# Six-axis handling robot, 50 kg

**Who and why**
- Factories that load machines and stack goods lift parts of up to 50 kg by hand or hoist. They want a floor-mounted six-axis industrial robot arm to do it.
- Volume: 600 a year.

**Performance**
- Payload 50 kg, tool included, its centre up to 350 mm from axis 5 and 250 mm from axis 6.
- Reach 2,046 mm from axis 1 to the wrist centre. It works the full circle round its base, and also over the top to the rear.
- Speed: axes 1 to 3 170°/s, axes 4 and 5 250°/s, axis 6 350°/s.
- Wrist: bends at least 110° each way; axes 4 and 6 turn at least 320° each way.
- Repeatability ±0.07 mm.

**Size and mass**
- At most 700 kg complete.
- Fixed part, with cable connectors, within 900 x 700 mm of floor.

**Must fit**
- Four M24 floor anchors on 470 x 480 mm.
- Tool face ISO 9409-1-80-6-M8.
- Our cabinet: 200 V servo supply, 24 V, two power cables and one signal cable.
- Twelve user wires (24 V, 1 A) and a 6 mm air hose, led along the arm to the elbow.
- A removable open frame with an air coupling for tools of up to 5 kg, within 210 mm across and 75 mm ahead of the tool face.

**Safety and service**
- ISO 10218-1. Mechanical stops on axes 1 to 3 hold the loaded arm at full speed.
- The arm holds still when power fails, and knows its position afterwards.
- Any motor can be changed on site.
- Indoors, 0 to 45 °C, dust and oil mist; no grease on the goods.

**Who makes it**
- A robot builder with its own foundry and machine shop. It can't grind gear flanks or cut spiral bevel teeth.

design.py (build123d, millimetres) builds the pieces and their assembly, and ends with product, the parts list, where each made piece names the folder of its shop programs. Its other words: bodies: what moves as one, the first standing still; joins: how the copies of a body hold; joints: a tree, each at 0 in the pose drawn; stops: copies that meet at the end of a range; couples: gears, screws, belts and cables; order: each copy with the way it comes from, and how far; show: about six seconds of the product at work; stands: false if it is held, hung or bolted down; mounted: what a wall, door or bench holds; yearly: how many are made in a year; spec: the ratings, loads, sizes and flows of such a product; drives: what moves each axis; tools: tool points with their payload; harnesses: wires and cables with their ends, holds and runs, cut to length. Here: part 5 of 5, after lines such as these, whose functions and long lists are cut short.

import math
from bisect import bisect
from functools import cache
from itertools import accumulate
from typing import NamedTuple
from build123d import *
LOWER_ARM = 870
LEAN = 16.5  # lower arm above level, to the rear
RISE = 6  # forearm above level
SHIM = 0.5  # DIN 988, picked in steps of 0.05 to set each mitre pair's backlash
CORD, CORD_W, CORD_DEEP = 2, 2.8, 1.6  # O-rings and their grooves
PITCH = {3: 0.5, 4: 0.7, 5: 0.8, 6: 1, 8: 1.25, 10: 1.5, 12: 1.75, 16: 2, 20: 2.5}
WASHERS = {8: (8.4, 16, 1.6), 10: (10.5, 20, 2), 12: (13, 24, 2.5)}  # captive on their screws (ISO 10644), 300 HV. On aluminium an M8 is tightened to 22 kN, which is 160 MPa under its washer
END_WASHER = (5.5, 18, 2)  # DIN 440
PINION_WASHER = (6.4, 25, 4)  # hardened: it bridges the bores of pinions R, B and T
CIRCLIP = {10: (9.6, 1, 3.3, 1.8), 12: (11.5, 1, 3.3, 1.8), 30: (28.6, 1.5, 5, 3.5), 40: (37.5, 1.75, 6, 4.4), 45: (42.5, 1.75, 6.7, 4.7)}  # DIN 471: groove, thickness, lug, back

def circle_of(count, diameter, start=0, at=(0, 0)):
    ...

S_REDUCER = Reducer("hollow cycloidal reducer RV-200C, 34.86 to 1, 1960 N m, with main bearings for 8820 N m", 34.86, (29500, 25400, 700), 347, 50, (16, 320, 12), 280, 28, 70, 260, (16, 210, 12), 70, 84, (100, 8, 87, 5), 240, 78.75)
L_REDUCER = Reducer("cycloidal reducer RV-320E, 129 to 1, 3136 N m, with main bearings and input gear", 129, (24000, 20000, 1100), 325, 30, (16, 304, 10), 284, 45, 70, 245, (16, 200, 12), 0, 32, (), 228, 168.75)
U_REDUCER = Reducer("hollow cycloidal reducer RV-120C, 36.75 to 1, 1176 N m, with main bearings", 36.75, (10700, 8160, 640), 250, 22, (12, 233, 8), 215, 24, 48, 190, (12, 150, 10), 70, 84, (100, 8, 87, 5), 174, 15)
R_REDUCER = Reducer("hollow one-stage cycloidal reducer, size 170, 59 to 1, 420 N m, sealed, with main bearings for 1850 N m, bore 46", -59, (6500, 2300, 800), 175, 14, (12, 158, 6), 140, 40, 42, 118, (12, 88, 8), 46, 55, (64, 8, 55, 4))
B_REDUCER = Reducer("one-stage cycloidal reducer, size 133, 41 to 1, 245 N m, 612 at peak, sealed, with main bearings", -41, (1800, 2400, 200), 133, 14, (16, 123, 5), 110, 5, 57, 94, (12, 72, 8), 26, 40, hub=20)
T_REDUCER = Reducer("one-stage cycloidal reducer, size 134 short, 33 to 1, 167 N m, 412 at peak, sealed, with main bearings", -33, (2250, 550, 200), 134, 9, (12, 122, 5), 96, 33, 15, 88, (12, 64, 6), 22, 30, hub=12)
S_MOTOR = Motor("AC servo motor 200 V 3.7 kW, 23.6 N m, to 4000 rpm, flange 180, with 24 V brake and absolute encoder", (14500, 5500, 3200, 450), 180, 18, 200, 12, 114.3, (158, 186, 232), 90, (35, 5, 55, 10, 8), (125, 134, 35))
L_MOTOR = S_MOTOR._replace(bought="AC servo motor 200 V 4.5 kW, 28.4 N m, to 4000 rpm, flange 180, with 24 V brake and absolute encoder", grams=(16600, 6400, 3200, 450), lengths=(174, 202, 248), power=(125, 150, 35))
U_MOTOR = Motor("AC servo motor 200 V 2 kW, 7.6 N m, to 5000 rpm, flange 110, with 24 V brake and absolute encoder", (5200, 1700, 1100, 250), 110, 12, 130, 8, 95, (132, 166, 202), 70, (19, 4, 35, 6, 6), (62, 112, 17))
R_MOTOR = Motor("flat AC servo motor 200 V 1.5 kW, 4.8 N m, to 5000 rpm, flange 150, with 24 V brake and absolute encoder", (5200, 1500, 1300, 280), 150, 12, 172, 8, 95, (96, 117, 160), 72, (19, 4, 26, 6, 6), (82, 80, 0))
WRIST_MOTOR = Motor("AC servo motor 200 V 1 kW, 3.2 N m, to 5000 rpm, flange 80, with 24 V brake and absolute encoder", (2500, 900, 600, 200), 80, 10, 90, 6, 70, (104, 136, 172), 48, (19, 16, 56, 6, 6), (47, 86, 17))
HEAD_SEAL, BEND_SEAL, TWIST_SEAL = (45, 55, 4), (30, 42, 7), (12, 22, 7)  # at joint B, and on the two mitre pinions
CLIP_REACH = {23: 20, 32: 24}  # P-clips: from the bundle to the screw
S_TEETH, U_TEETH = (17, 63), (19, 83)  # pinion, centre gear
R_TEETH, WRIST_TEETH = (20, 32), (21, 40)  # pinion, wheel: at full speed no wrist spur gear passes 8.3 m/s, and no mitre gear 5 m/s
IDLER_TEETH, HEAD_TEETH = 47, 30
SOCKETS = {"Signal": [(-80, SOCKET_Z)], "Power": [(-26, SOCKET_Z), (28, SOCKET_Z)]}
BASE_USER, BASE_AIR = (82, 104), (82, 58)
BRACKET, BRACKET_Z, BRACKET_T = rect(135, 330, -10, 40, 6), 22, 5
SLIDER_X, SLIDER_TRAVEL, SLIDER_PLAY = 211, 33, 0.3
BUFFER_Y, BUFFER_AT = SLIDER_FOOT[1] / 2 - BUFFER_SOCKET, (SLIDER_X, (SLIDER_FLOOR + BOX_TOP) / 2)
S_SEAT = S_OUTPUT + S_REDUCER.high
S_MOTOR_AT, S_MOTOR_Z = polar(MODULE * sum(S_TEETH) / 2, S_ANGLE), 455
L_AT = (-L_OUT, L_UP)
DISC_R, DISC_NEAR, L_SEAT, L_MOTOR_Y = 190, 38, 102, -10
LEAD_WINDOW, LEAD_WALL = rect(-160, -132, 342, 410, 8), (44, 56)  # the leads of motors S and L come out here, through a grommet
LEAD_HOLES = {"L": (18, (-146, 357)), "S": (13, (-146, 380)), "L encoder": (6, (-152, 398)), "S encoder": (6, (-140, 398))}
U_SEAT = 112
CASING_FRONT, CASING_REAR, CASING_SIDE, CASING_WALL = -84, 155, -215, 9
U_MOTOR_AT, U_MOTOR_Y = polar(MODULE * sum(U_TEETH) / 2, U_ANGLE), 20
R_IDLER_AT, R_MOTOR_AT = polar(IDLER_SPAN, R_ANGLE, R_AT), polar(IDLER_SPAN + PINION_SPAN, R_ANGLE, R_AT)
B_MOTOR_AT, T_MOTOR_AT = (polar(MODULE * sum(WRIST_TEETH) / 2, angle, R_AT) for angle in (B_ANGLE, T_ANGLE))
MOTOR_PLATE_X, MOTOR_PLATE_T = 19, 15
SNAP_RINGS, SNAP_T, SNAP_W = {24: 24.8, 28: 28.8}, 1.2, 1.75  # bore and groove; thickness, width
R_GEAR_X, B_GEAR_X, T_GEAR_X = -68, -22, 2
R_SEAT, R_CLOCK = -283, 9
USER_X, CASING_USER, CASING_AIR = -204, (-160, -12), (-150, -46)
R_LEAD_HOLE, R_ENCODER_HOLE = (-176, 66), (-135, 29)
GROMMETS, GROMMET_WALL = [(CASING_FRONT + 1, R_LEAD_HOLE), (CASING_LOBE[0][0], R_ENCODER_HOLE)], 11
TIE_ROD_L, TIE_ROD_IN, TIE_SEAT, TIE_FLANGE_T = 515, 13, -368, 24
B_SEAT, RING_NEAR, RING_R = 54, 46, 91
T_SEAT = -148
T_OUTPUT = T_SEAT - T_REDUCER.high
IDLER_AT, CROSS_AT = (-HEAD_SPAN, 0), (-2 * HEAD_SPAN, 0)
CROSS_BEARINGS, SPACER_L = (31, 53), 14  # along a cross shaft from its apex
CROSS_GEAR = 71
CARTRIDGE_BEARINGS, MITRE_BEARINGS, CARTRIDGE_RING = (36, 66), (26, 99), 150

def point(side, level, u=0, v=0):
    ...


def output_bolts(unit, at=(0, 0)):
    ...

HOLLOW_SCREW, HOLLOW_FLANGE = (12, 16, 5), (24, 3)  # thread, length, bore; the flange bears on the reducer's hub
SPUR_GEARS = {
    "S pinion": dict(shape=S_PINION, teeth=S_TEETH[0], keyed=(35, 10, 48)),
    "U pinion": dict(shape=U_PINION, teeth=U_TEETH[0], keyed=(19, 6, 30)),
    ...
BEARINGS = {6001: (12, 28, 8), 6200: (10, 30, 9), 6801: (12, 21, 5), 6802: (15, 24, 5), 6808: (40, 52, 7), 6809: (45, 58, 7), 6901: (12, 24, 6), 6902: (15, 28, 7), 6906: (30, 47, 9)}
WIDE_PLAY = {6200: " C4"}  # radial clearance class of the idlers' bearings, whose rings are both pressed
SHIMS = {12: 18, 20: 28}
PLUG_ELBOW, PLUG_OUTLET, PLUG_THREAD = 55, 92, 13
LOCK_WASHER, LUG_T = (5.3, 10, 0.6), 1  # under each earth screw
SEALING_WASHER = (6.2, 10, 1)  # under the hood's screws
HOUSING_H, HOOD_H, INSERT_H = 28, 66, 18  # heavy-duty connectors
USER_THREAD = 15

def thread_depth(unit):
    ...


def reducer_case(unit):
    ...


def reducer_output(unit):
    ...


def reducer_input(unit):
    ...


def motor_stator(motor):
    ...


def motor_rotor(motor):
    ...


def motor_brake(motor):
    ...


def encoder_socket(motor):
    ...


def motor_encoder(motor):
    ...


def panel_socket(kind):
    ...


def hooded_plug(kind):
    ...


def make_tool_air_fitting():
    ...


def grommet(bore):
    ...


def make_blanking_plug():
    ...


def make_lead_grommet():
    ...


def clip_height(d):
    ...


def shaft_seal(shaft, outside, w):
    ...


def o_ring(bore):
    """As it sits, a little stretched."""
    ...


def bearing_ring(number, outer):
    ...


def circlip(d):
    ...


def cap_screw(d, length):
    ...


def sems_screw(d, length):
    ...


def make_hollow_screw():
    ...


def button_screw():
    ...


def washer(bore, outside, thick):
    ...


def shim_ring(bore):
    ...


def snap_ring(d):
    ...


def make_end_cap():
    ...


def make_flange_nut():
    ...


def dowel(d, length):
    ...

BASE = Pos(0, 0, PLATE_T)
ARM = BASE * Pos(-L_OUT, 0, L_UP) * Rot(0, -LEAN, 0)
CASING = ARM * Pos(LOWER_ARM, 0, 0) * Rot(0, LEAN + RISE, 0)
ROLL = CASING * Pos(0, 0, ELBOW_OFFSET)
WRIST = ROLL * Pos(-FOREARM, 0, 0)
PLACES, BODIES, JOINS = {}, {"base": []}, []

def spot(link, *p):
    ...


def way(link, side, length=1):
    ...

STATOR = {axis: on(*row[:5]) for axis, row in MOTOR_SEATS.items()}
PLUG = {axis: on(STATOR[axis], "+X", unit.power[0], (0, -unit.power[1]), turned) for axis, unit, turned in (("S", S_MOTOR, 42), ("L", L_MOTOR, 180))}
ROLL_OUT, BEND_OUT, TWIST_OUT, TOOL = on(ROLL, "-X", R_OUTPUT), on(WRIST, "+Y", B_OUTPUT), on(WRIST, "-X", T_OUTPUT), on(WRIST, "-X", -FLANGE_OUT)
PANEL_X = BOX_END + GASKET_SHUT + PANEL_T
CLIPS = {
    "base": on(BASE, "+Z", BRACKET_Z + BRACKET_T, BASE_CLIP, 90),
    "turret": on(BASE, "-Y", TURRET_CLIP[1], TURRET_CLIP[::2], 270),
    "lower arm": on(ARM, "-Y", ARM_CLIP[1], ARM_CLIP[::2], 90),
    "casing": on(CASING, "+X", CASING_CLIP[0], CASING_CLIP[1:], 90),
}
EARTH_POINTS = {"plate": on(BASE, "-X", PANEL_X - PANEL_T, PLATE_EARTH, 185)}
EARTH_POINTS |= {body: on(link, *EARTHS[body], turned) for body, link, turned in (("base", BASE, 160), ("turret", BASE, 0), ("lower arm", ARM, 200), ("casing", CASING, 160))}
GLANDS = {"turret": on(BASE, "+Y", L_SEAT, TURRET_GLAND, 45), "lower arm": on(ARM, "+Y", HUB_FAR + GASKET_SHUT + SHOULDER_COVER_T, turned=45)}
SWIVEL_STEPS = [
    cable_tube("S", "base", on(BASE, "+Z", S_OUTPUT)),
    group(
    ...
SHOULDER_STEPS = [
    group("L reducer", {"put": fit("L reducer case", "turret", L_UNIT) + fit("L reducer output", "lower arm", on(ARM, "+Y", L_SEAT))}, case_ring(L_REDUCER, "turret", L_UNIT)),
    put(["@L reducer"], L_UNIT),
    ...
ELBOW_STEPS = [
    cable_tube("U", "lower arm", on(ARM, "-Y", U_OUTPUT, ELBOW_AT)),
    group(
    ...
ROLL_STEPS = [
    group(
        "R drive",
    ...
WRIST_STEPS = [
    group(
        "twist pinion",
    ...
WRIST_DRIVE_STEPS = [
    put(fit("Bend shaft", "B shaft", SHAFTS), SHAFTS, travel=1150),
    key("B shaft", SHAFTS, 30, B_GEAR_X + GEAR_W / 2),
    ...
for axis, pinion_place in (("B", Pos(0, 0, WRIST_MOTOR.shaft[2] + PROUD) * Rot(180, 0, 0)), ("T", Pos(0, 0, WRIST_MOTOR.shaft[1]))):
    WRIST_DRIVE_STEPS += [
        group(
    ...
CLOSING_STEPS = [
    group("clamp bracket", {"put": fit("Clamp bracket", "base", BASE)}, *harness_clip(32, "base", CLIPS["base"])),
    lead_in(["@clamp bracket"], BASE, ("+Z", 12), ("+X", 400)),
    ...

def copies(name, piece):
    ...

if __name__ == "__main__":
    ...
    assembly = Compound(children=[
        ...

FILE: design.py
        *copies("Pinion washer", washer(*PINION_WASHER)),  # Pinion washer
        *copies("Bearing 6906 inner ring", bearing_ring(6906, outer=False)),  # Bearing 6906 inner ring
        *copies("Bearing 6906 outer ring", bearing_ring(6906, outer=True)),  # Bearing 6906 outer ring
        *copies("Circlip 30 mm", circlip(30)),  # Circlip 30 mm
        *copies("Bearing 6801 inner ring", bearing_ring(6801, outer=False)),  # Bearing 6801 inner ring
        *copies("Bearing 6801 outer ring", bearing_ring(6801, outer=True)),  # Bearing 6801 outer ring
        *copies("Circlip 12 mm", circlip(12)),  # Circlip 12 mm
        *copies("Bearing 6001 inner ring", bearing_ring(6001, outer=False)),  # Bearing 6001 inner ring
        *copies("Bearing 6001 outer ring", bearing_ring(6001, outer=True)),  # Bearing 6001 outer ring
        *copies("B reducer case", reducer_case(B_REDUCER)),  # B reducer case
        *copies("B reducer output", reducer_output(B_REDUCER)),  # B reducer output
        *copies("B reducer input", reducer_input(B_REDUCER)),  # B reducer input
        *copies("T reducer case", reducer_case(T_REDUCER)),  # T reducer case
        *copies("T reducer output", reducer_output(T_REDUCER)),  # T reducer output
        *copies("T reducer input", reducer_input(T_REDUCER)),  # T reducer input
        *copies("O-ring 92 mm", o_ring(92)),  # O-ring 92 mm
        *copies("Bearing 6808 inner ring", bearing_ring(6808, outer=False)),  # Bearing 6808 inner ring
        *copies("Bearing 6808 outer ring", bearing_ring(6808, outer=True)),  # Bearing 6808 outer ring
        *copies("Dowel 5x16", dowel(5, 16)),  # Dowel 5x16
        *copies("Bearing 6802 inner ring", bearing_ring(6802, outer=False)),  # Bearing 6802 inner ring
        *copies("Bearing 6802 outer ring", bearing_ring(6802, outer=True)),  # Bearing 6802 outer ring
        *copies("Bearing 6902 inner ring", bearing_ring(6902, outer=False)),  # Bearing 6902 inner ring
        *copies("Bearing 6902 outer ring", bearing_ring(6902, outer=True)),  # Bearing 6902 outer ring
        *copies("Wrist motor stator", motor_stator(WRIST_MOTOR)),  # Wrist motor stator
        *copies("Wrist motor brake", motor_brake(WRIST_MOTOR)),  # Wrist motor brake
        *copies("Wrist motor encoder", motor_encoder(WRIST_MOTOR)),  # Wrist motor encoder
        *copies("Wrist motor rotor", motor_rotor(WRIST_MOTOR)),  # Wrist motor rotor
        *copies("Signal socket", panel_socket("Signal")),  # Signal socket
        *copies("Signal plug", hooded_plug("Signal")),  # Signal plug
        *copies("Power socket", panel_socket("Power")),  # Power socket
        *copies("Power plug", hooded_plug("Power")),  # Power plug
        *copies("Grommet", grommet(8.3)),  # Grommet
        *copies("Encoder grommet", grommet(6)),  # Encoder grommet
        *copies("Lead grommet", make_lead_grommet()),  # Lead grommet
        *copies("O-ring 66 mm", o_ring(66)),  # O-ring 66 mm
        *copies("O-ring 56 mm", o_ring(56)),  # O-ring 56 mm
        *copies("Bearing 6901 inner ring", bearing_ring(6901, outer=False)),  # Bearing 6901 inner ring
        *copies("Bearing 6901 outer ring", bearing_ring(6901, outer=True)),  # Bearing 6901 outer ring
        *copies("Shim 12 mm", shim_ring(12)),  # Shim 12 mm
        *copies("Shim 20 mm", shim_ring(20)),  # Shim 20 mm
        *copies("Snap ring 24 mm", snap_ring(24)),  # Snap ring 24 mm
        *copies("Snap ring 28 mm", snap_ring(28)),  # Snap ring 28 mm
        *copies("End cap", make_end_cap()),  # End cap
        *copies("End washer", washer(*END_WASHER)),  # End washer
        *copies("End screw", button_screw()),  # End screw
        *copies("Hollow screw", make_hollow_screw()),  # Hollow screw
        *copies("Head seal", shaft_seal(*HEAD_SEAL)),  # Head seal
        *copies("Bend seal", shaft_seal(*BEND_SEAL)),  # Bend seal
        *copies("Twist seal", shaft_seal(*TWIST_SEAL)),  # Twist seal
        *copies("Tie rod", dowel(6, TIE_ROD_L)),  # Tie rod
        *copies("Flange nut", make_flange_nut()),  # Flange nut
        *copies("O-ring 106 mm", o_ring(106)),  # O-ring 106 mm
        *copies("Cover screw", button_screw()),  # Cover screw
        *copies("Earth screw", cap_screw(5, 10)),  # Earth screw
        *copies("Earth lock washer", washer(*LOCK_WASHER)),  # Earth lock washer
        *copies("Sealing washer", washer(*SEALING_WASHER)),  # Sealing washer
        *copies("Dowel 8x16", dowel(8, 16)),  # Dowel 8x16
        *copies("Tool air fitting", make_tool_air_fitting()),  # Tool air fitting
        *copies("Screw M5x16", cap_screw(5, 16)),  # Screw M5x16
        *copies("Screw M10x45", cap_screw(10, 45)),  # Screw M10x45
        *copies("Screw M12x50", cap_screw(12, 50)),  # Screw M12x50
        *copies("Screw M12x70", cap_screw(12, 70)),  # Screw M12x70
        *copies("Screw M6x12", cap_screw(6, 12)),  # Screw M6x12
        *copies("Screw M20x50", cap_screw(20, 50)),  # Screw M20x50
        *copies("Screw M8x180", cap_screw(8, 180)),  # Screw M8x180
        *copies("Screw M12x35", cap_screw(12, 35)),  # Screw M12x35
        *copies("Screw M5x10", cap_screw(5, 10)),  # Screw M5x10
        *copies("Screw M6x16", cap_screw(6, 16)),  # Screw M6x16
        *copies("Screw M6x35", cap_screw(6, 35)),  # Screw M6x35
        *copies("Screw M8x40", cap_screw(8, 40)),  # Screw M8x40
        *copies("Screw M8x25", cap_screw(8, 25)),  # Screw M8x25
        *copies("Screw M8x30", cap_screw(8, 30)),  # Screw M8x30
        *copies("Screw M4x10", cap_screw(4, 10)),  # Screw M4x10
        *copies("Screw M6x25", cap_screw(6, 25)),  # Screw M6x25
        *copies("Screw M5x20", cap_screw(5, 20)),  # Screw M5x20
        *copies("Screw M6x40", cap_screw(6, 40)),  # Screw M6x40
        *copies("Screw M6x20", cap_screw(6, 20)),  # Screw M6x20
        *copies("Screw M8x90", cap_screw(8, 90)),  # Screw M8x90
        *copies("Screw M5x25", cap_screw(5, 25)),  # Screw M5x25
        *copies("Screw M3x8", cap_screw(3, 8)),  # Screw M3x8
        *copies("Screw M6x70", cap_screw(6, 70)),  # Screw M6x70
        *copies("Sems screw M8x20", sems_screw(8, 20)),  # Sems screw M8x20
        *copies("Sems screw M8x25", sems_screw(8, 25)),  # Sems screw M8x25
        *copies("Sems screw M8x30", sems_screw(8, 30)),  # Sems screw M8x30
        *copies("Sems screw M8x90", sems_screw(8, 90)),  # Sems screw M8x90
        *copies("Sems screw M10x40", sems_screw(10, 40)),  # Sems screw M10x40
        *copies("Sems screw M12x40", sems_screw(12, 40)),  # Sems screw M12x40
        *copies("Blanking plug", make_blanking_plug()),  # Blanking plug
    ])

# ---------------------------------------------------------------- pieces, joints and drives

LIGHT, DARK, BLACK = "#cfd0d2 paint", "#7f8589 paint", "black paint"
MADE = {
    "Floor plate": ("mild steel S235", "#d9cfa3 paint"),
    "Base": ("cast iron", DARK),
    "Base hood": ("aluminium A356", DARK),
    "Connector plate": ("mild steel S235", DARK),
    "Battery board": ("FR4", "green plastic"),
    "Turret": ("ductile iron", LIGHT),
    **dict.fromkeys(("Turret cover", "Lower arm", "Casing", "Rear cover", "Forearm", "Wrist body", "Wrist head", "Gear case", "Gear cover"), ("aluminium A356", LIGHT)),
    **dict.fromkeys(("Arm cover", "Elbow cover", "Side cover", "Front cover"), ("steel DC01", LIGHT)),
    "Shoulder cover": ("mild steel S235", LIGHT),
    **dict.fromkeys(("Roll flange", "Bend cover"), ("aluminium 6061-T6", LIGHT)),
    **dict.fromkeys(("Motor plate", "Bearing cartridge", "Tool plate", "Tool ring"), ("aluminium 6061-T6", "aluminium")),
    **dict.fromkeys(SPUR_GEARS, ("case-hardening steel 16MnCr5", "ground steel")),
    **dict.fromkeys(("Bend pinion", "Bend wheel", "Twist pinion", "Cross shaft", "Twist input gear"), ("alloy steel 42CrMo4", "bright steel")),
    **dict.fromkeys(("Roll tube", "Bend shaft", "Twist shaft", "Cable tube", "Idler pin", "Spacer"), ("steel C45", "bright steel")),
    "Tool flange": ("steel C45", "blackened steel"),
    "Tool post": ("stainless steel 303", "stainless steel"),
    **dict.fromkeys(("Hood gasket", "Plate gasket", "Cover gasket", "Turret gasket", "Arm gasket", "Shoulder gasket", "Elbow gasket", "Rear gasket"), ("rubber NBR", "black rubber")),
    "Tube liner": ("acetal (POM)", "white plastic"),
    "Stop slider": ("alloy steel 42CrMo4", "blackened steel"),
    "Stop keeper": ("structural steel S355", DARK),
    "Clamp bracket": ("mild steel S235", DARK),
    "Swivel buffer": ("mild steel S235", "zinc steel"),
    "Seal sleeve": ("steel C45", "ground steel"),
}
REDUCERS = {"S": S_REDUCER, "L": L_REDUCER, "U": U_REDUCER, "R": R_REDUCER, "B": B_REDUCER, "T": T_REDUCER}
MOTORS = {"S": S_MOTOR, "L": L_MOTOR, "U": U_MOTOR, "R": R_MOTOR, "Wrist": WRIST_MOTOR}


def thread(d, start, end, male=False, pitch=0):
    return {"male": male, "d": d, "pitch": pitch or PITCH[d], "from": list(start), "to": list(end)}


def bought(name, material, finish, grams, threads=()):
    return {"bought": name, "material": material, "finish": finish, "grams": grams, **({"threads": threads} if threads else {})}


PIECES = {name: {"folder": name.lower().replace(" ", "_"), "material": material, "finish": finish} for name, (material, finish) in MADE.items()}
PIECES |= {name: {"bought": f"ISO4762 {name.split()[1]}"} for name in PLACES if name.startswith("Screw")}
PIECES["Screw M20x50"]["finish"] = "blackened steel"
for d, length, grams in ((8, 20, 15), (8, 25, 17), (8, 30, 19), (8, 90, 43), (10, 40, 37), (12, 40, 55)):
    shank = thread(d, (0, 0, -length), (0, 0, -WASHERS[d][2]), True)
    PIECES[f"Sems screw M{d}x{length}"] = bought(f"socket cap screw M{d} x {length}, class 12.9, zinc flake coated, with a captive hard washer", "alloy steel", "zinc steel", grams, [shank])
for axis, unit in REDUCERS.items():
    output_threads = [thread(unit.out_bolts[2], (*at, unit.high), (*at, unit.high - thread_depth(unit))) for at in output_bolts(unit)]
    input_threads = [thread(unit.end[3], (*at, -unit.depth - unit.end[1]), (*at, 9 - unit.depth - unit.end[1])) for at in circle_of(6, unit.end[2])] if unit.end else ()
    PIECES[f"{axis} reducer case"] = bought(unit.bought, "alloy steel", {"S": LIGHT, "R": LIGHT, "T": "blackened steel"}.get(axis, "grey steel"), unit.grams[0])
    PIECES[f"{axis} reducer output"] = bought(unit.bought, "bearing steel", "bright steel", unit.grams[1], output_threads)
    PIECES[f"{axis} reducer input"] = bought(unit.bought, "alloy steel", "bright steel", unit.grams[2], input_threads)
for name, kind in MOTORS.items():
    out, back, socket = kind.power
    socket_thread = [thread(socket, (out - PLUG_THREAD, 0, -back), (out, 0, -back), True, 1.5)] if name in PLUG else ()
    PIECES[f"{name} motor stator"] = bought(kind.bought, "electrical steel, copper and aluminium", BLACK, kind.grams[0], socket_thread)
    PIECES[f"{name} motor rotor"] = bought(kind.bought, "steel C45", "bright steel", kind.grams[1], [thread(kind.shaft[4], (0, 0, kind.shaft[2]), (0, 0, kind.shaft[2] - 3.5 * kind.shaft[4]))])
    PIECES[f"{name} motor brake"] = bought(kind.bought, "steel", BLACK, kind.grams[2])
    PIECES[f"{name} motor encoder"] = bought(kind.bought, "aluminium", BLACK, kind.grams[3])
for number, (bore, outside, width) in BEARINGS.items():
    play = WIDE_PLAY.get(number, "")
    for ring, share in (("inner", 0.3), ("outer", 0.5)):
        PIECES[f"Bearing {number} {ring} ring"] = {"bought": f"BEARING {number}"} if bore < 30 and not play else bought(f"sealed ball bearing {number}{play}, {bore} x {outside} x {width}", "bearing steel", "ground steel", round(share * 0.006 * width * (outside**2 - bore**2)))
PIECES["Pinion bearing"] = bought("sealed ball bearing 6908, 40 x 62 x 12", "bearing steel", "ground steel", 112)
for d, (root, thick, _, _) in CIRCLIP.items():
    PIECES[f"Circlip {d} mm"] = bought(f"shaft circlip DIN 471 {d} x {thick}, groove {root} x {thick + 0.1:g}", "spring steel", "blackened spring steel", round(d * d / 280, 1)) | {"flexible": True}
for d in [int(name.split()[1]) for name in PLACES if name.startswith("O-ring")]:
    PIECES[f"O-ring {d} mm"] = bought(f"O-ring {d} x {CORD}, NBR 70", "rubber NBR", "black rubber", round(0.012 * d, 1))
for d, outside in SHIMS.items():
    PIECES[f"Shim {d} mm"] = bought(f"shim ring DIN988 {d} x {outside} x {SHIM}", "steel", "bright steel", round(0.003 * (outside**2 - d**2), 1))
for d in CLIP_REACH:
    PIECES[f"Harness clip {d} mm"] = bought(f"rubber-lined steel cable clamp for {d} mm, M6", "zinc steel", "zinc steel", d - 4)
SIGNAL_CONNECTOR = "heavy-duty connector, size 6B, 24 crimp contacts 250 V 10 A, housing and latched hood"
POWER_CONNECTOR = "heavy-duty modular connector, size 16B, 500 V, with crimp contacts to 70 A, housing and latched hood"
PIECES |= {
    "Cover screw": {"bought": "ISO7380 M5x12"},
    "Earth screw": {"bought": "ISO4762 M5x10"},
    "Earth lock washer": bought("serrated lock washer DIN6798 A 5.3, under the earth lug", "spring steel", "zinc steel", 0.3),
    "Grommet": bought("split rubber grommet for a 22 hole in an 11 wall, for an 8 to 9 cable", "rubber NBR", "black rubber", 7),
    "Encoder grommet": bought("split rubber grommet for a 22 hole in an 11 wall, for a 6 cable", "rubber NBR", "black rubber", 7),
    "Lead grommet": bought("split rubber cable entry 68 x 28, for cables of 18, 13, 6 and 6", "rubber NBR", "black rubber", 29),
    "Blanking plug": bought("closed rubber grommet for a 14 hole in a 3 to 3.5 wall", "rubber NBR", "#cfd0d2 rubber", 1.5),
    "Anchor washer": {"bought": "ISO7089 M20"},
    "Sealing washer": bought("bonded seal M6, steel with an NBR lip", "steel and rubber NBR", "zinc steel", 0.3),
    "Dowel 5x16": {"bought": "ISO2338 5x16"},
    "Dowel 8x16": {"bought": "ISO2338 8x16"},
    "Pinion washer": bought("hardened shaft-end washer M6, 25 x 4, steel C45, 40 HRC", "steel C45", "bright steel", 14.4),
    "Key": bought("parallel key DIN6885 A 4 x 4 x 14, steel C45", "steel C45", "bright steel", 1.65),
    "Shaft seal": bought("rotary shaft seal 70 x 90 x 10, type A, nbr", "rubber", "black rubber", 55),
    "Roll seal": bought("rotary shaft seal 35 x 47 x 7, type A, nbr", "rubber", "black rubber", 11),
    "Head seal": bought("rotary shaft seal 45 x 55 x 4, with dust lip, nbr", "rubber", "black rubber", 6),
    "Bend seal": bought("rotary shaft seal 30 x 42 x 7, type A, nbr", "rubber", "black rubber", 10),
    "Twist seal": bought("rotary shaft seal 12 x 22 x 7, type A, nbr", "rubber", "black rubber", 4),
    "End cap": bought("sealing end cap 28 x 4, nbr on steel", "rubber NBR", "black rubber", 4),
    "End washer": bought("large washer DIN440 R 5.5, 18 x 2", "zinc steel", "zinc steel", 3.6),
    "End screw": {"bought": "ISO7380 M5x12"},
    "Hollow screw": bought("vented socket flange screw M12 x 16, flange 24, bore 5", "alloy steel", "blackened steel", 33, [thread(HOLLOW_SCREW[0], (0, 0, -HOLLOW_SCREW[1]), (0, 0, 0), True)]),
    **{f"Snap ring {d} mm": bought(f"bore snap ring SB {d} x {SNAP_T}, a circlip without lugs, groove {root} x {SNAP_T + 0.1:g}", "spring steel", "blackened spring steel", round(d / 22, 1)) | {"flexible": True} for d, root in SNAP_RINGS.items()},
    "Tie rod": bought(f"stud bolt DIN976 M6 x {TIE_ROD_L}, class 10.9", "alloy steel", "blackened steel", 90, [thread(6, (0, 0, 0), (0, 0, TIE_ROD_L), True)]),
    "Flange nut": bought("flange nut DIN6923 M6, class 10", "steel", "zinc steel", 3.4, [thread(6, (0, 0, 0), (0, 0, 6))]),
    "Eye bolt": bought("eye bolt DIN580 M16, 700 kg, steel C15E, zinc-plated", "forged steel C15E", LIGHT, 273, [thread(16, (0, 0, -27), (0, 0, 0), True)]),
    "Grease nipple": bought("straight cone grease nipple M10 x 1", "zinc steel", "zinc steel", 6.1, [thread(10, (0, 0, -5.5), (0, 0, 0), True, 1)]),
    "Grease plug": bought("taper screw plug DIN906 M10x1, steel, hexagon socket 5", "mild steel S235", "blackened steel", 3.9, [thread(10, (0, 0, 0), (0, 0, -8), True, 1)]),
    "Motor plug": bought("angled circular motor plug, size 1.5, 6 contacts 70 A", "aluminium", "#3a3b31 paint", 260, [thread(S_MOTOR.power[2], (0, 0, -PLUG_THREAD), (0, 0, 0), pitch=1.5)]),
    "Signal socket": bought(SIGNAL_CONNECTOR, "aluminium", "aluminium", 150),
    "Signal plug": bought(SIGNAL_CONNECTOR, "aluminium", "aluminium", 190),
    "Power socket": bought(POWER_CONNECTOR, "aluminium", "aluminium", 240),
    "Power plug": bought(POWER_CONNECTOR, "aluminium", "aluminium", 300),
    "User socket": bought("circular panel feed-through, M12 A socket at both ends, 12 contacts 30 V 1.5 A, M20 x 1.5, with cap", "aluminium", BLACK, 40, [thread(20, (0, 0, -USER_THREAD), (0, 0, 0), True, 1.5)]),
    "Air bulkhead": bought("bulkhead air coupling M14 x 1 for 6 mm hose", "brass", "nickel", 50, [thread(14, (0, 0, -18), (0, 0, 0), True, 1)]),
    "Tool air fitting": bought("air coupling nipple M10 x 1, brass", "brass", "brass", 20, [thread(10, (0, 0, -8), (0, 0, 0), True, 1)]),
    "Stop pad": bought("polyurethane buffer 64 x 30 x 20, 95 Shore A, on a steel plate, for two M6", "polyurethane on steel", "black rubber", 90),
    "Tab cap": bought("self-adhesive rubber pad 50 x 30 x 10", "rubber NBR", "black rubber", 18),
    "Harness gland": bought("split flanged cable gland for 23 mm, with seal and strain relief", "PA6", "black plastic", 50),
}


def hinge(name, parent, link, side, level, at=(0, 0), moves=None, travel=None):
    joint = {"name": name, "type": "hinge", "on": parent, "moves": moves or name, "at": spot(link, *point(side, level, *at)), "axis": way(link, side)}
    return joint | ({"range": travel} if travel else {})


def geared(follower, driver, ratio, *between, **more):
    return {"follows": follower, "drive": driver, "ratio": ratio, "between": list(between), **more}


# As drawn, L stands at -73.5 (0: upright, + forward) and U at -67.5 (0: square to the lower arm, + up).
# All ranges are the controller's; S has buffers 1 degree behind them, L and U 2 degrees.
L_POSE, U_POSE = LEAN - 90, LEAN + RISE - 90
JOINTS = [
    hinge("S", "base", BASE, "+Z", S_SEAT, moves="turret", travel=[-180, 180]),
    hinge("L", "turret", BASE, "-Y", L_SEAT, L_AT, "lower arm", [-90 - L_POSE, 135 - L_POSE]),
    hinge("U", "lower arm", CASING, "+Y", U_SEAT, moves="casing", travel=[-80 - U_POSE, 190 - U_POSE]),
    hinge("R", "casing", ROLL, "+X", R_SEAT, moves="forearm", travel=[-360, 360]),
    hinge("B", "forearm", WRIST, "+Y", 0, moves="head", travel=[-125, 125]),
    hinge("T", "head", WRIST, "+X", T_OUTPUT, moves="flange", travel=[-360, 360]),
    hinge("S input", "turret", BASE, "+Z", S_SEAT),
    hinge("S rotor", "turret", BASE, "+Z", S_MOTOR_Z, S_MOTOR_AT),
    hinge("L rotor", "turret", BASE, "-Y", L_MOTOR_Y, L_AT),
    hinge("U input", "casing", CASING, "+Y", U_SEAT),
    hinge("U rotor", "casing", CASING, "+Y", U_MOTOR_Y, U_MOTOR_AT),
    hinge("R input", "casing", ROLL, "+X", R_SEAT),
    hinge("R idler", "casing", CASING, "+X", R_GEAR_X, R_IDLER_AT),
    hinge("R rotor", "casing", CASING, "+X", CASING_FRONT, R_MOTOR_AT),
    hinge("B input", "forearm", WRIST, "+Y", B_SEAT),
    hinge("B shaft", "forearm", WRIST, "+X", CARTRIDGE_BEARINGS[0]),
    hinge("B rotor", "casing", CASING, "+X", MOTOR_PLATE_X, B_MOTOR_AT),
    hinge("T input", "head", WRIST, "+X", T_SEAT),
    hinge("T cross shaft 2", "head", WRIST, "+Y", -CROSS_BEARINGS[1], CROSS_AT),
    hinge("T idler", "head", WRIST, "+Y", -CROSS_GEAR, IDLER_AT),
    hinge("T cross shaft 1", "forearm", WRIST, "+Y", -CROSS_BEARINGS[1]),
    hinge("T shaft", "forearm", WRIST, "+X", MITRE_BEARINGS[0]),
    hinge("T rotor", "casing", CASING, "+X", MOTOR_PLATE_X, T_MOTOR_AT),
    hinge("S stop", "base", BASE, "+Y", 0, BUFFER_AT, travel=[-SLIDER_TRAVEL, SLIDER_TRAVEL]) | {"type": "slide"},  # it lies free, until the turret's lug takes it along
]
# The wrist is a differential: rotor B also turns with R, and the train of T with R and B. Each is listed with its own axis only
COUPLES = [
    *(geared("L rotor" if axis == "L" else f"{axis} input", axis, unit.ratio, f"{axis} reducer input-1", f"{axis} reducer {'case' if axis in 'SU' else 'output'}-1", unit=True) for axis, unit in REDUCERS.items()),
    geared("S rotor", "S input", -S_TEETH[1] / S_TEETH[0], "S pinion-1", "S centre gear-1"),
    geared("U rotor", "U input", -U_TEETH[1] / U_TEETH[0], "U pinion-1", "U centre gear-1"),
    geared("R idler", "R input", -R_TEETH[1] / IDLER_TEETH, "R idler-1", "R gear-1"),
    geared("R rotor", "R idler", -IDLER_TEETH / R_TEETH[0], "R pinion-1", "R idler-1"),
    geared("B shaft", "B input", -1, "Bend pinion-1", "Bend wheel-1"),
    geared("B rotor", "B shaft", -WRIST_TEETH[1] / WRIST_TEETH[0], "Wrist pinion-1", "B gear-1"),
    geared("T cross shaft 2", "T input", -1, "Cross shaft-2", "Twist input gear-1"),
    geared("T idler", "T cross shaft 2", -1, "Head idler-1", "Head gear-2"),
    geared("T cross shaft 1", "T idler", -1, "Head gear-1", "Head idler-1"),
    geared("T shaft", "T cross shaft 1", 1, "Twist pinion-1", "Cross shaft-1"),
    geared("T rotor", "T shaft", -WRIST_TEETH[1] / WRIST_TEETH[0], "Wrist pinion-2", "T gear-1"),
]

# Rated torque, as the controller limits it: no more than motor x ratio x 0.85, nor than the reducer's own rating.
DRIVES = [
    {"joint": "S", "by": ["S motor stator-1", "S motor rotor-1"], "rated": 1470, "peak": 3675, "speed": 170, "brake": True},
    {"joint": "L", "by": ["L motor stator-1", "L motor rotor-1"], "rated": 3110, "peak": 7780, "speed": 170, "brake": True},
    {"joint": "U", "by": ["U motor stator-1", "U motor rotor-1"], "rated": 1030, "peak": 2900, "speed": 170, "brake": True},
    {"joint": "R", "by": ["R motor stator-1", "R motor rotor-1"], "rated": 265, "peak": 568, "speed": 250, "brake": True},
    {"joint": "B", "by": ["Wrist motor stator-1", "Wrist motor rotor-1"], "rated": 205, "peak": 560, "speed": 250, "brake": True, "with": "R"},
    {"joint": "T", "by": ["Wrist motor stator-2", "Wrist motor rotor-2"], "rated": 153, "peak": 390, "speed": 350, "brake": True, "with": "B"},  # and with R
]

# ---------------------------------------------------------------- wiring

# Rails, all from the cabinet, which holds the breaker, the six amplifiers, the brake relays and the two-channel stop circuit:
#   motor phases, 200 V, one amplifier an axis: S 17 A, L 34 A, U 11.5 A, R 6 A, B and T 5 A at the rated torques, by the two power cables;
#   brakes, 24 V, 1 A on S and L and 0.5 A on the others, one relay each, by the same cables; a stop opens the contactors and drops all brakes;
#   encoder supply, 24 V, 0.2 A, by the signal cable and the battery board's 0.5 A fuse; the board's converter makes 5 V of it, 0.75 A in all,
#   of which the farthest encoder loses 0.05 V; one RS-485 pair an axis;
#   encoder back-up, 3.6 V, 0.12 mA in all, from the board's two cells.
# Each data pair's screen goes by its own pin to the battery board, and from there to the hood's bosses and the signal cable's screen.
# The user's twelve wires (24 V, 1 A) and air hose run from the connector plate to the casing, and are plugged at both ends.
# No wire through axis S is over 6 mm2, so that it bears the twist: motor L has two to each pole, crimped together in its plug's 16 mm2 contacts.
AXES = "SLURBT"
MOTOR_WIRES = {"S": (1, 6, 17, 1), "L": (2, 6, 34, 1), "U": (1, 2.5, 11.5, 0.5), "R": (1, 1, 6, 0.5), "B": (1, 0.75, 5, 0.5), "T": (1, 0.75, 5, 0.5)}  # wires to a pole, mm2, amps, the brake's amps
MOTOR_PINS = (("U", "red"), ("V", "white"), ("W", "black"), ("PE", "green-yellow"), ("BRAKE+", "orange"), ("BRAKE-", "blue"))
ENCODER_PINS = {axis: ["+5V", "GND", "BAT", "GND", f"{axis}_D+", f"{axis}_D-", "SHIELD"] for axis in AXES}
ENCODER_CORES = (("red", 0.125), ("black", 0.125), ("orange", 0), ("brown", 0), ("blue", 0.02), ("white", 0.02), ("grey", 0))
SIGNAL_PINS = [*(net for axis in AXES for net in ENCODER_PINS[axis][4:6]), "BAT_SENSE", "SHIELD", "GND", "+24V_IN"]
SIGNAL_CORES = [*ENCODER_CORES[4:6] * len(AXES), ("orange", 0), ("grey", 0), ("black", 0.2), ("red", 0.2)]
ENCODER_WIRES = (0.34, 0.34, 0.2, 0.2)  # mm2 of supply and back-up, which are single wires; the other pins take the screened pair
USER_COLOURS = ("brown", "blue", "white", "green", "pink", "yellow", "black", "grey", "red", "violet", "grey-pink", "red-blue")


def end(on_copy, by, link, at, out, **more):
    return {"on": on_copy, "by": by, "at": spot(link, *at), "out": way(link, out), **more}


def hold(link, at, along, **more):
    return {"at": spot(link, *at), "along": way(link, along), **more}


def closed_by(copy, link, at, along):
    return hold(link, at, along, by=copy, after=copy)


def led(link, *points):
    return [spot(link, *p) for p in points]


def lead_plug(out, mate):
    return {"by": "Mini-Fit 2x3", "at": spot(CASING, -22, -178, 62), "out": way(CASING, out), "body": "casing", "mates": mate}

def motor_ends(axis, kind, copy, power_exit=None, encoder_exit=None):
    place, unit = STATOR[axis], MOTORS[kind]
    (out, back, _), (encoder_out, encoder_back) = unit.power, encoder_socket(unit)
    stator, encoder = f"{kind} motor stator-{copy}", f"{kind} motor encoder-{copy}"
    power_plug, encoder_plug = ({"keyed": f"label {axis}"} | ({"exit": leaves} if leaves else {}) for leaves in (power_exit, encoder_exit))
    power = end(stator, "M17 6", place, (out, 0, -back), "+X", **power_plug)
    if axis == "R":  # its sheathed lead is plugged inside the casing
        power = lead_plug("+X", "R lead.plug")
    if axis in PLUG:
        power = end(stator, "M40 6", PLUG[axis], (PLUG_OUTLET, 0, PLUG_ELBOW), "+X", drawn=f"Motor plug-{AXES.index(axis) + 1}", fitted_in_place=True, **power_plug)
    return {axis: power, f"{axis} encoder": end(encoder, "M12 8", place, (encoder_out, 0, encoder_back), "+X", **encoder_plug)}


def power_wires(axes, earths):
    """Net, far end, mm2, colour and amps of each wire on one socket. earths: mm2 to each earth screw."""
    wires = []
    for axis in axes:
        count, size, amps, brake = MOTOR_WIRES[axis]
        ratings = [(count, size, amps / count)] * 3 + [(count, size, 0)] + [(1, max(brake / 2, 0.34), brake)] * 2
        wires += [(net if net == "PE" else f"{axis}_{net}", f"{axis}.{pin}", mm2, colour, load) for pin, ((net, colour), (n, mm2, load)) in enumerate(zip(MOTOR_PINS, ratings), 1) for _ in range(n)]
    return wires + [("PE", f"{body} earth.1", mm2, "green-yellow", 0) for body, mm2 in earths.items()]


def power_cores(socket):
    return [(net, f"{colour} {size} mm2", amps) for net, _, size, colour, amps in POWER_WIRES[socket]]


def socket_end(size, number):
    return end("Connector plate-1", CONTACTS[size][0], BASE, (INSERT_X, *SOCKETS[size][number - 1]), "-X", drawn=f"{size} socket-{number}", keyed="coding pins", fitted_in_place=True, **CONTACTS[size][1])


def sleeved(*via, cover="braid"):
    return {"via": list(via), "cover": cover}


def cabinet_cable(name, size, number, kind, d, cores, length, landing):
    """From its hood down to the floor, and on to the cabinet."""
    plug = end(f"{size} socket-{number}", CONTACTS[size][0], BASE, (PANEL_X + HOUSING_H + HOOD_H, *SOCKETS[size][number - 1]), "+X", drawn=f"{size} plug-{number}", keyed="coding pins", **CONTACTS[size][1])
    return {
        "name": name,
        "ends": {"plug": plug, "cabinet": {"by": "open", "at": [*landing, d / 2 + 1], "out": [-1, 0, 0]}},
        "runs": [["plug", length, "cabinet"]],
        "cables": [{"kind": kind, "d": d, "from": "plug", "to": "cabinet", "cores": [[net, str(k + 1), str(k + 1), colour, amps] for k, (net, colour, amps) in enumerate(cores)]}],
    }


POWER_WIRES = {"lower power": power_wires("SL", {"base": 10, "plate": 6, "turret": 2.5}), "upper power": power_wires("URBT", {"lower arm": 2.5, "casing": 2.5})}
CONTACTS = {"Signal": ("heavy-duty 24", {"amps": 10}), "Power": ("heavy-duty 40", {"amps": 70, "mm2": 16})}
INSERT_X = PANEL_X - INSERT_H
ARM_HARNESS = {
    "name": "Arm",
    "after": "@connector plate",
    "ends": {
        "lower power": socket_end("Power", 1),
        "upper power": socket_end("Power", 2),
        "user in": end("User socket-2", "M12 12", BASE, (PANEL_X - USER_THREAD, *BASE_USER), "-X"),
        "air in": end("Air bulkhead-2", "fitting", BASE, (INSERT_X, *BASE_AIR), "-X"),
        "user out": end("User socket-1", "M12 12", CASING, (USER_X + USER_THREAD, *CASING_USER), "+X", exit=way(CASING, "-Y")),
        "air out": end("Air bulkhead-1", "fitting", CASING, (USER_X + INSERT_H, *CASING_AIR), "+X"),
        **{f"{axis} board": {"board": "Battery board-1", "ref": f"J{k + 1}", "keyed": f"label {axis}"} for k, axis in enumerate(AXES)},
        **{f"{body} earth": end(f"Earth screw-{k + 1}", "ring M5", place, (0, 0, LOCK_WASHER[2]), "+X", row=way(place, "+Z")) for k, (body, place) in enumerate(EARTH_POINTS.items())},
        **motor_ends("S", "S", 1, encoder_exit=[1, 0, 0]),
        **motor_ends("L", "L", 1, encoder_exit=[1, 0, 0]),
        **motor_ends("U", "U", 1, power_exit=way(CASING, "-Z")),
        **motor_ends("R", "R", 1),
        **motor_ends("B", "Wrist", 1, way(CASING, "-Z"), way(CASING, "-Z")),
        **motor_ends("T", "Wrist", 2),
    },
    "holds": {
        "box": hold(BASE, (200, 0, BRACKET_Z + BRACKET_T + clip_height(32) + 4), "+X"),
        "board": hold(BASE, (262, -78, 66), (0.1, -0.7, 0.7)),
        "base clip": hold(CLIPS["base"], (0, 0, clip_height(32)), "+Y", by="Harness clip 32 mm-1"),
        **{f"{body} clip": closed_by(f"Harness clip 23 mm-{k}", CLIPS[body], (0, 0, clip_height(23)), "+Y") for k, body in enumerate(("turret", "lower arm", "casing"), 1)},
        "window": hold(BASE, (128, -138, 372), (1, 0.3, 0)),
        **{f"{lead} entry": closed_by("Lead grommet-1", BASE, (sum(LEAD_WALL) / 2, *at), "+X") for lead, (_, at) in LEAD_HOLES.items()},
        "turret gland": closed_by("Harness gland-1", GLANDS["turret"], (0, 0, 12), "+Z"),
        "arm gland": closed_by("Harness gland-2", GLANDS["lower arm"], (0, 0, 12), "+Z"),
        "elbow": hold(CASING, (8, -162, 16), (0.75, -0.65, 0)),
    },
    # The wires lie loose through S and U, so that each takes its share of the twist. They are clamped with U at mid-travel.
    # Outside the castings they are sheathed in closed polyurethane sleeves, which the glands and the grommet grip
    "runs": [
        sleeved("lower power", 185, "box"),
        sleeved("upper power", 185, "box"),
        sleeved("user in", 180, "box"),
        ["air in", 205, "box"],
        ["board", 120, "box"],
        *(sleeved(f"{axis} board", 226 - 6 * k, "board") for k, axis in enumerate(AXES)),  # long enough to stand the hood on edge and change the cells
        ["box", 50, "base clip"],
        ["base clip", 590, *led(BASE, (50, -12, 26), (0, -12, 80), (0, -12, 350), (40, -6, 404)), "turret clip"],
        ["turret clip", 192, *led(BASE, (160, -50, 385), (164, -105, 374)), "window"],
        sleeved("window", 82, "S entry", 275, *led(BASE, (-20, -160, 392), (-65, -205, 440)), "S", cover="sleeve"),
        sleeved("window", 83, "L entry", 106, "L", cover="sleeve"),
        sleeved("window", 90, "S encoder entry", 460, *led(BASE, (-10, -148, 415), (-22, -172, 460), (30, -177, 500), (110, -167, 570), (115, -150, 640)), "S encoder", cover="sleeve"),
        sleeved("window", 90, "L encoder entry", 245, *led(BASE, (-5, -180, 402), (-40, -225, 440)), "L encoder", cover="sleeve"),
        ["base clip", 575, *led(BASE, (50, 12, 26), (0, 12, 80), (0, 12, 350), (16, 52, 402)), "turret gland"],
        sleeved("turret gland", 620, *led(BASE, (36, 230, 386), (24, 350, 394), (-60, 420, 465), (-140, 360, 535)), "arm gland", cover="sleeve"),
        sleeved("arm gland", 501, *led(ARM, (50, 214, 5), (160, 218, 25), (300, 215, 40)), "lower arm clip"),
        ["lower arm clip", 790, *led(ARM, (620, 215, 35), (780, 230, 8), (862, 195, 0), (LOWER_ARM, 90, 0), (LOWER_ARM, 0, 0)), "casing clip"],
        ["casing clip", 43, "elbow"],
        sleeved("elbow", 300, *led(CASING, (60, -165, 0), (65, -130, -65), (20, -100, -100)), "U"),
        sleeved("elbow", 290, *led(CASING, (55, -185, 22), (75, -165, -5)), "U encoder"),
        sleeved("elbow", 150, *led(CASING, (55, -180, 35)), "R"),
        sleeved("elbow", 400, *led(CASING, (45, -188, 30), (0, -204, 40), (-60, -200, 27), (-130, -188, 27), (-160, -158, 29), (-195, *R_ENCODER_HOLE)), "R encoder", cover="sleeve"),
        sleeved("elbow", 175, *led(CASING, (80, -160, 22)), "B"),
        sleeved("elbow", 265, *led(CASING, (80, -170, 22), (165, -135, 28)), "B encoder"),
        sleeved("elbow", 270, *led(CASING, (75, -140, 35), (105, -30, 35)), "T"),
        sleeved("elbow", 335, *led(CASING, (90, -150, 42), (170, -20, 42)), "T encoder"),
        sleeved("elbow", 285, *led(CASING, (35, -190, 5), (-50, -204, -10), (-140, -204, -12)), "user out"),
        ["elbow", 335, *led(CASING, (45, -188, -10), (-40, -202, -44), (-130, -202, -46), (-157, -172, -46)), "air out"],
        ["box", 95, "base earth"],
        ["box", 225, *led(BASE, (320, 48, 100)), "plate earth"],
        ["turret clip", 105, *led(BASE, (154, 0, 377)), "turret earth"],
        ["lower arm clip", 56, "lower arm earth"],
        ["elbow", 105, "casing earth"],
    ],
    "wires": [
        *([net, f"{plug}.{k + 1}", to, f"{size} mm2 flex {'600 V ' * (size > 0.5)}{colour}", amps] for plug, wires in POWER_WIRES.items() for k, (net, to, size, colour, amps) in enumerate(wires)),
        *([f"USER{pin}", f"user in.{pin}", f"user out.{pin}", f"0.2 mm2 flex {colour}", 1] for pin, colour in enumerate(USER_COLOURS, 1)),
        *([net, f"{axis} board.{pin}", f"{axis} encoder.{pin}", f"{size} mm2 flex {colour}", amps] for axis, nets in ENCODER_PINS.items() for pin, (net, size, (colour, amps)) in enumerate(zip(nets, ENCODER_WIRES, ENCODER_CORES), 1)),
    ],
    "cables": [
        *({"kind": "1x2x0.14 screened robot cable", "d": 2.9, "from": f"{axis} board", "to": f"{axis} encoder", "cores": [[net, str(k + 1), str(k + 1), *ENCODER_CORES[k]] for k, net in enumerate(nets) if k >= len(ENCODER_WIRES)]} for axis, nets in ENCODER_PINS.items()),
        {"kind": "PU hose 6x4", "d": 6, "from": "air in", "to": "air out"},
    ],
}
HARNESSES = [
    ARM_HARNESS,
    {
        "name": "Signal lead",
        "after": "@connector plate",
        "ends": {
            "socket": socket_end("Signal", 1),
            "board": {"board": "Battery board-1", "ref": "J7"},
        },
        "runs": [["socket", 225, *led(BASE, (322, -62, 88), (316, -10, 118)), "board"]],
        "cables": [{"kind": "8x2x0.25 screened cable", "d": 6.8, "from": "socket", "to": "board", "cores": [[net, str(k + 1), str(k + 1), *SIGNAL_CORES[k]] for k, net in enumerate(SIGNAL_PINS)]}],
    },
    {
        "name": "R lead",
        "after": "@connector plate",
        "ends": {"motor": end("R motor stator-1", "lead", STATOR["R"], (R_MOTOR.power[0] - 4, -13, -R_MOTOR.power[1]), "-Y"), "plug": lead_plug("-X", "Arm.R")},
        "holds": {"grommet": closed_by("Grommet-1", CASING, (GROMMETS[0][0] + GROMMET_WALL / 2, *R_LEAD_HOLE), "+X")},
        "runs": [["motor", 116, *led(CASING, (-140, -184, 76)), "grommet", 45, "plug"]],
        "cables": [{"kind": "6x1 cable", "d": 8.3, "from": "motor", "to": "plug", "cores": [[net, to[-1], to[-1], colour, amps] for net, to, _, colour, amps in power_wires("R", {})]}],
    },
    cabinet_cable("Signal cable", "Signal", 1, "8x2x0.5 screened cable", 15, [(net, *core) for net, core in zip(SIGNAL_PINS, SIGNAL_CORES)], 404, (860, -140)),
    cabinet_cable("Lower power cable", "Power", 1, "19x6 cable", 26, power_cores("lower power"), 452, (910, -105)),
    cabinet_cable("Upper power cable", "Power", 2, "26x1.5 cable", 22, power_cores("upper power"), 474, (930, -66)),
]

product = {
    "name": "Six-axis industrial robot, 50 kg",
    "yearly": 600,
    "pieces": PIECES,
    "bodies": BODIES,
    "joins": JOINS,
    "joints": JOINTS,
    "couples": COUPLES,
    "stops": [{"joint": "S stop", "at": at, "between": [f"Swivel buffer-{k}", "Base-1"]} for k, at in ((1, -SLIDER_TRAVEL), (2, SLIDER_TRAVEL))],
    "drives": DRIVES,
    "harnesses": HARNESSES,
    "tools": [{"on": "Tool flange-1", "at": spot(TOOL, 0, 0, 0), "payload_kg": 50}],
    "order": [*SWIVEL_STEPS, *SHOULDER_STEPS, *ELBOW_STEPS, *ROLL_STEPS, *WRIST_STEPS, *WRIST_DRIVE_STEPS, *CLOSING_STEPS],
    "show": [
        {"move": {"S": -60, "L": 85, "U": 62, "B": -70}, "seconds": 1.3},
        {"move": {"L": 125, "U": 75, "B": -46}, "seconds": 0.8},
        {"move": {"L": 80, "U": 72, "B": -88, "T": 90}, "seconds": 0.8},
        {"move": {"S": 70, "R": 180, "B": -40, "T": -90}, "seconds": 1.3},
        {"move": {"L": 110, "U": 110, "R": 90, "B": 0, "T": 180}, "seconds": 1},
        {"move": {"S": 0, "L": 0, "U": 0, "R": 0, "B": 0, "T": 0}, "seconds": 1.4},
    ],
    "stands": False,
    "mounted": ["Floor plate-1"],  # by four floor anchors of the site's
    "spec": {"grams": 618000},
}
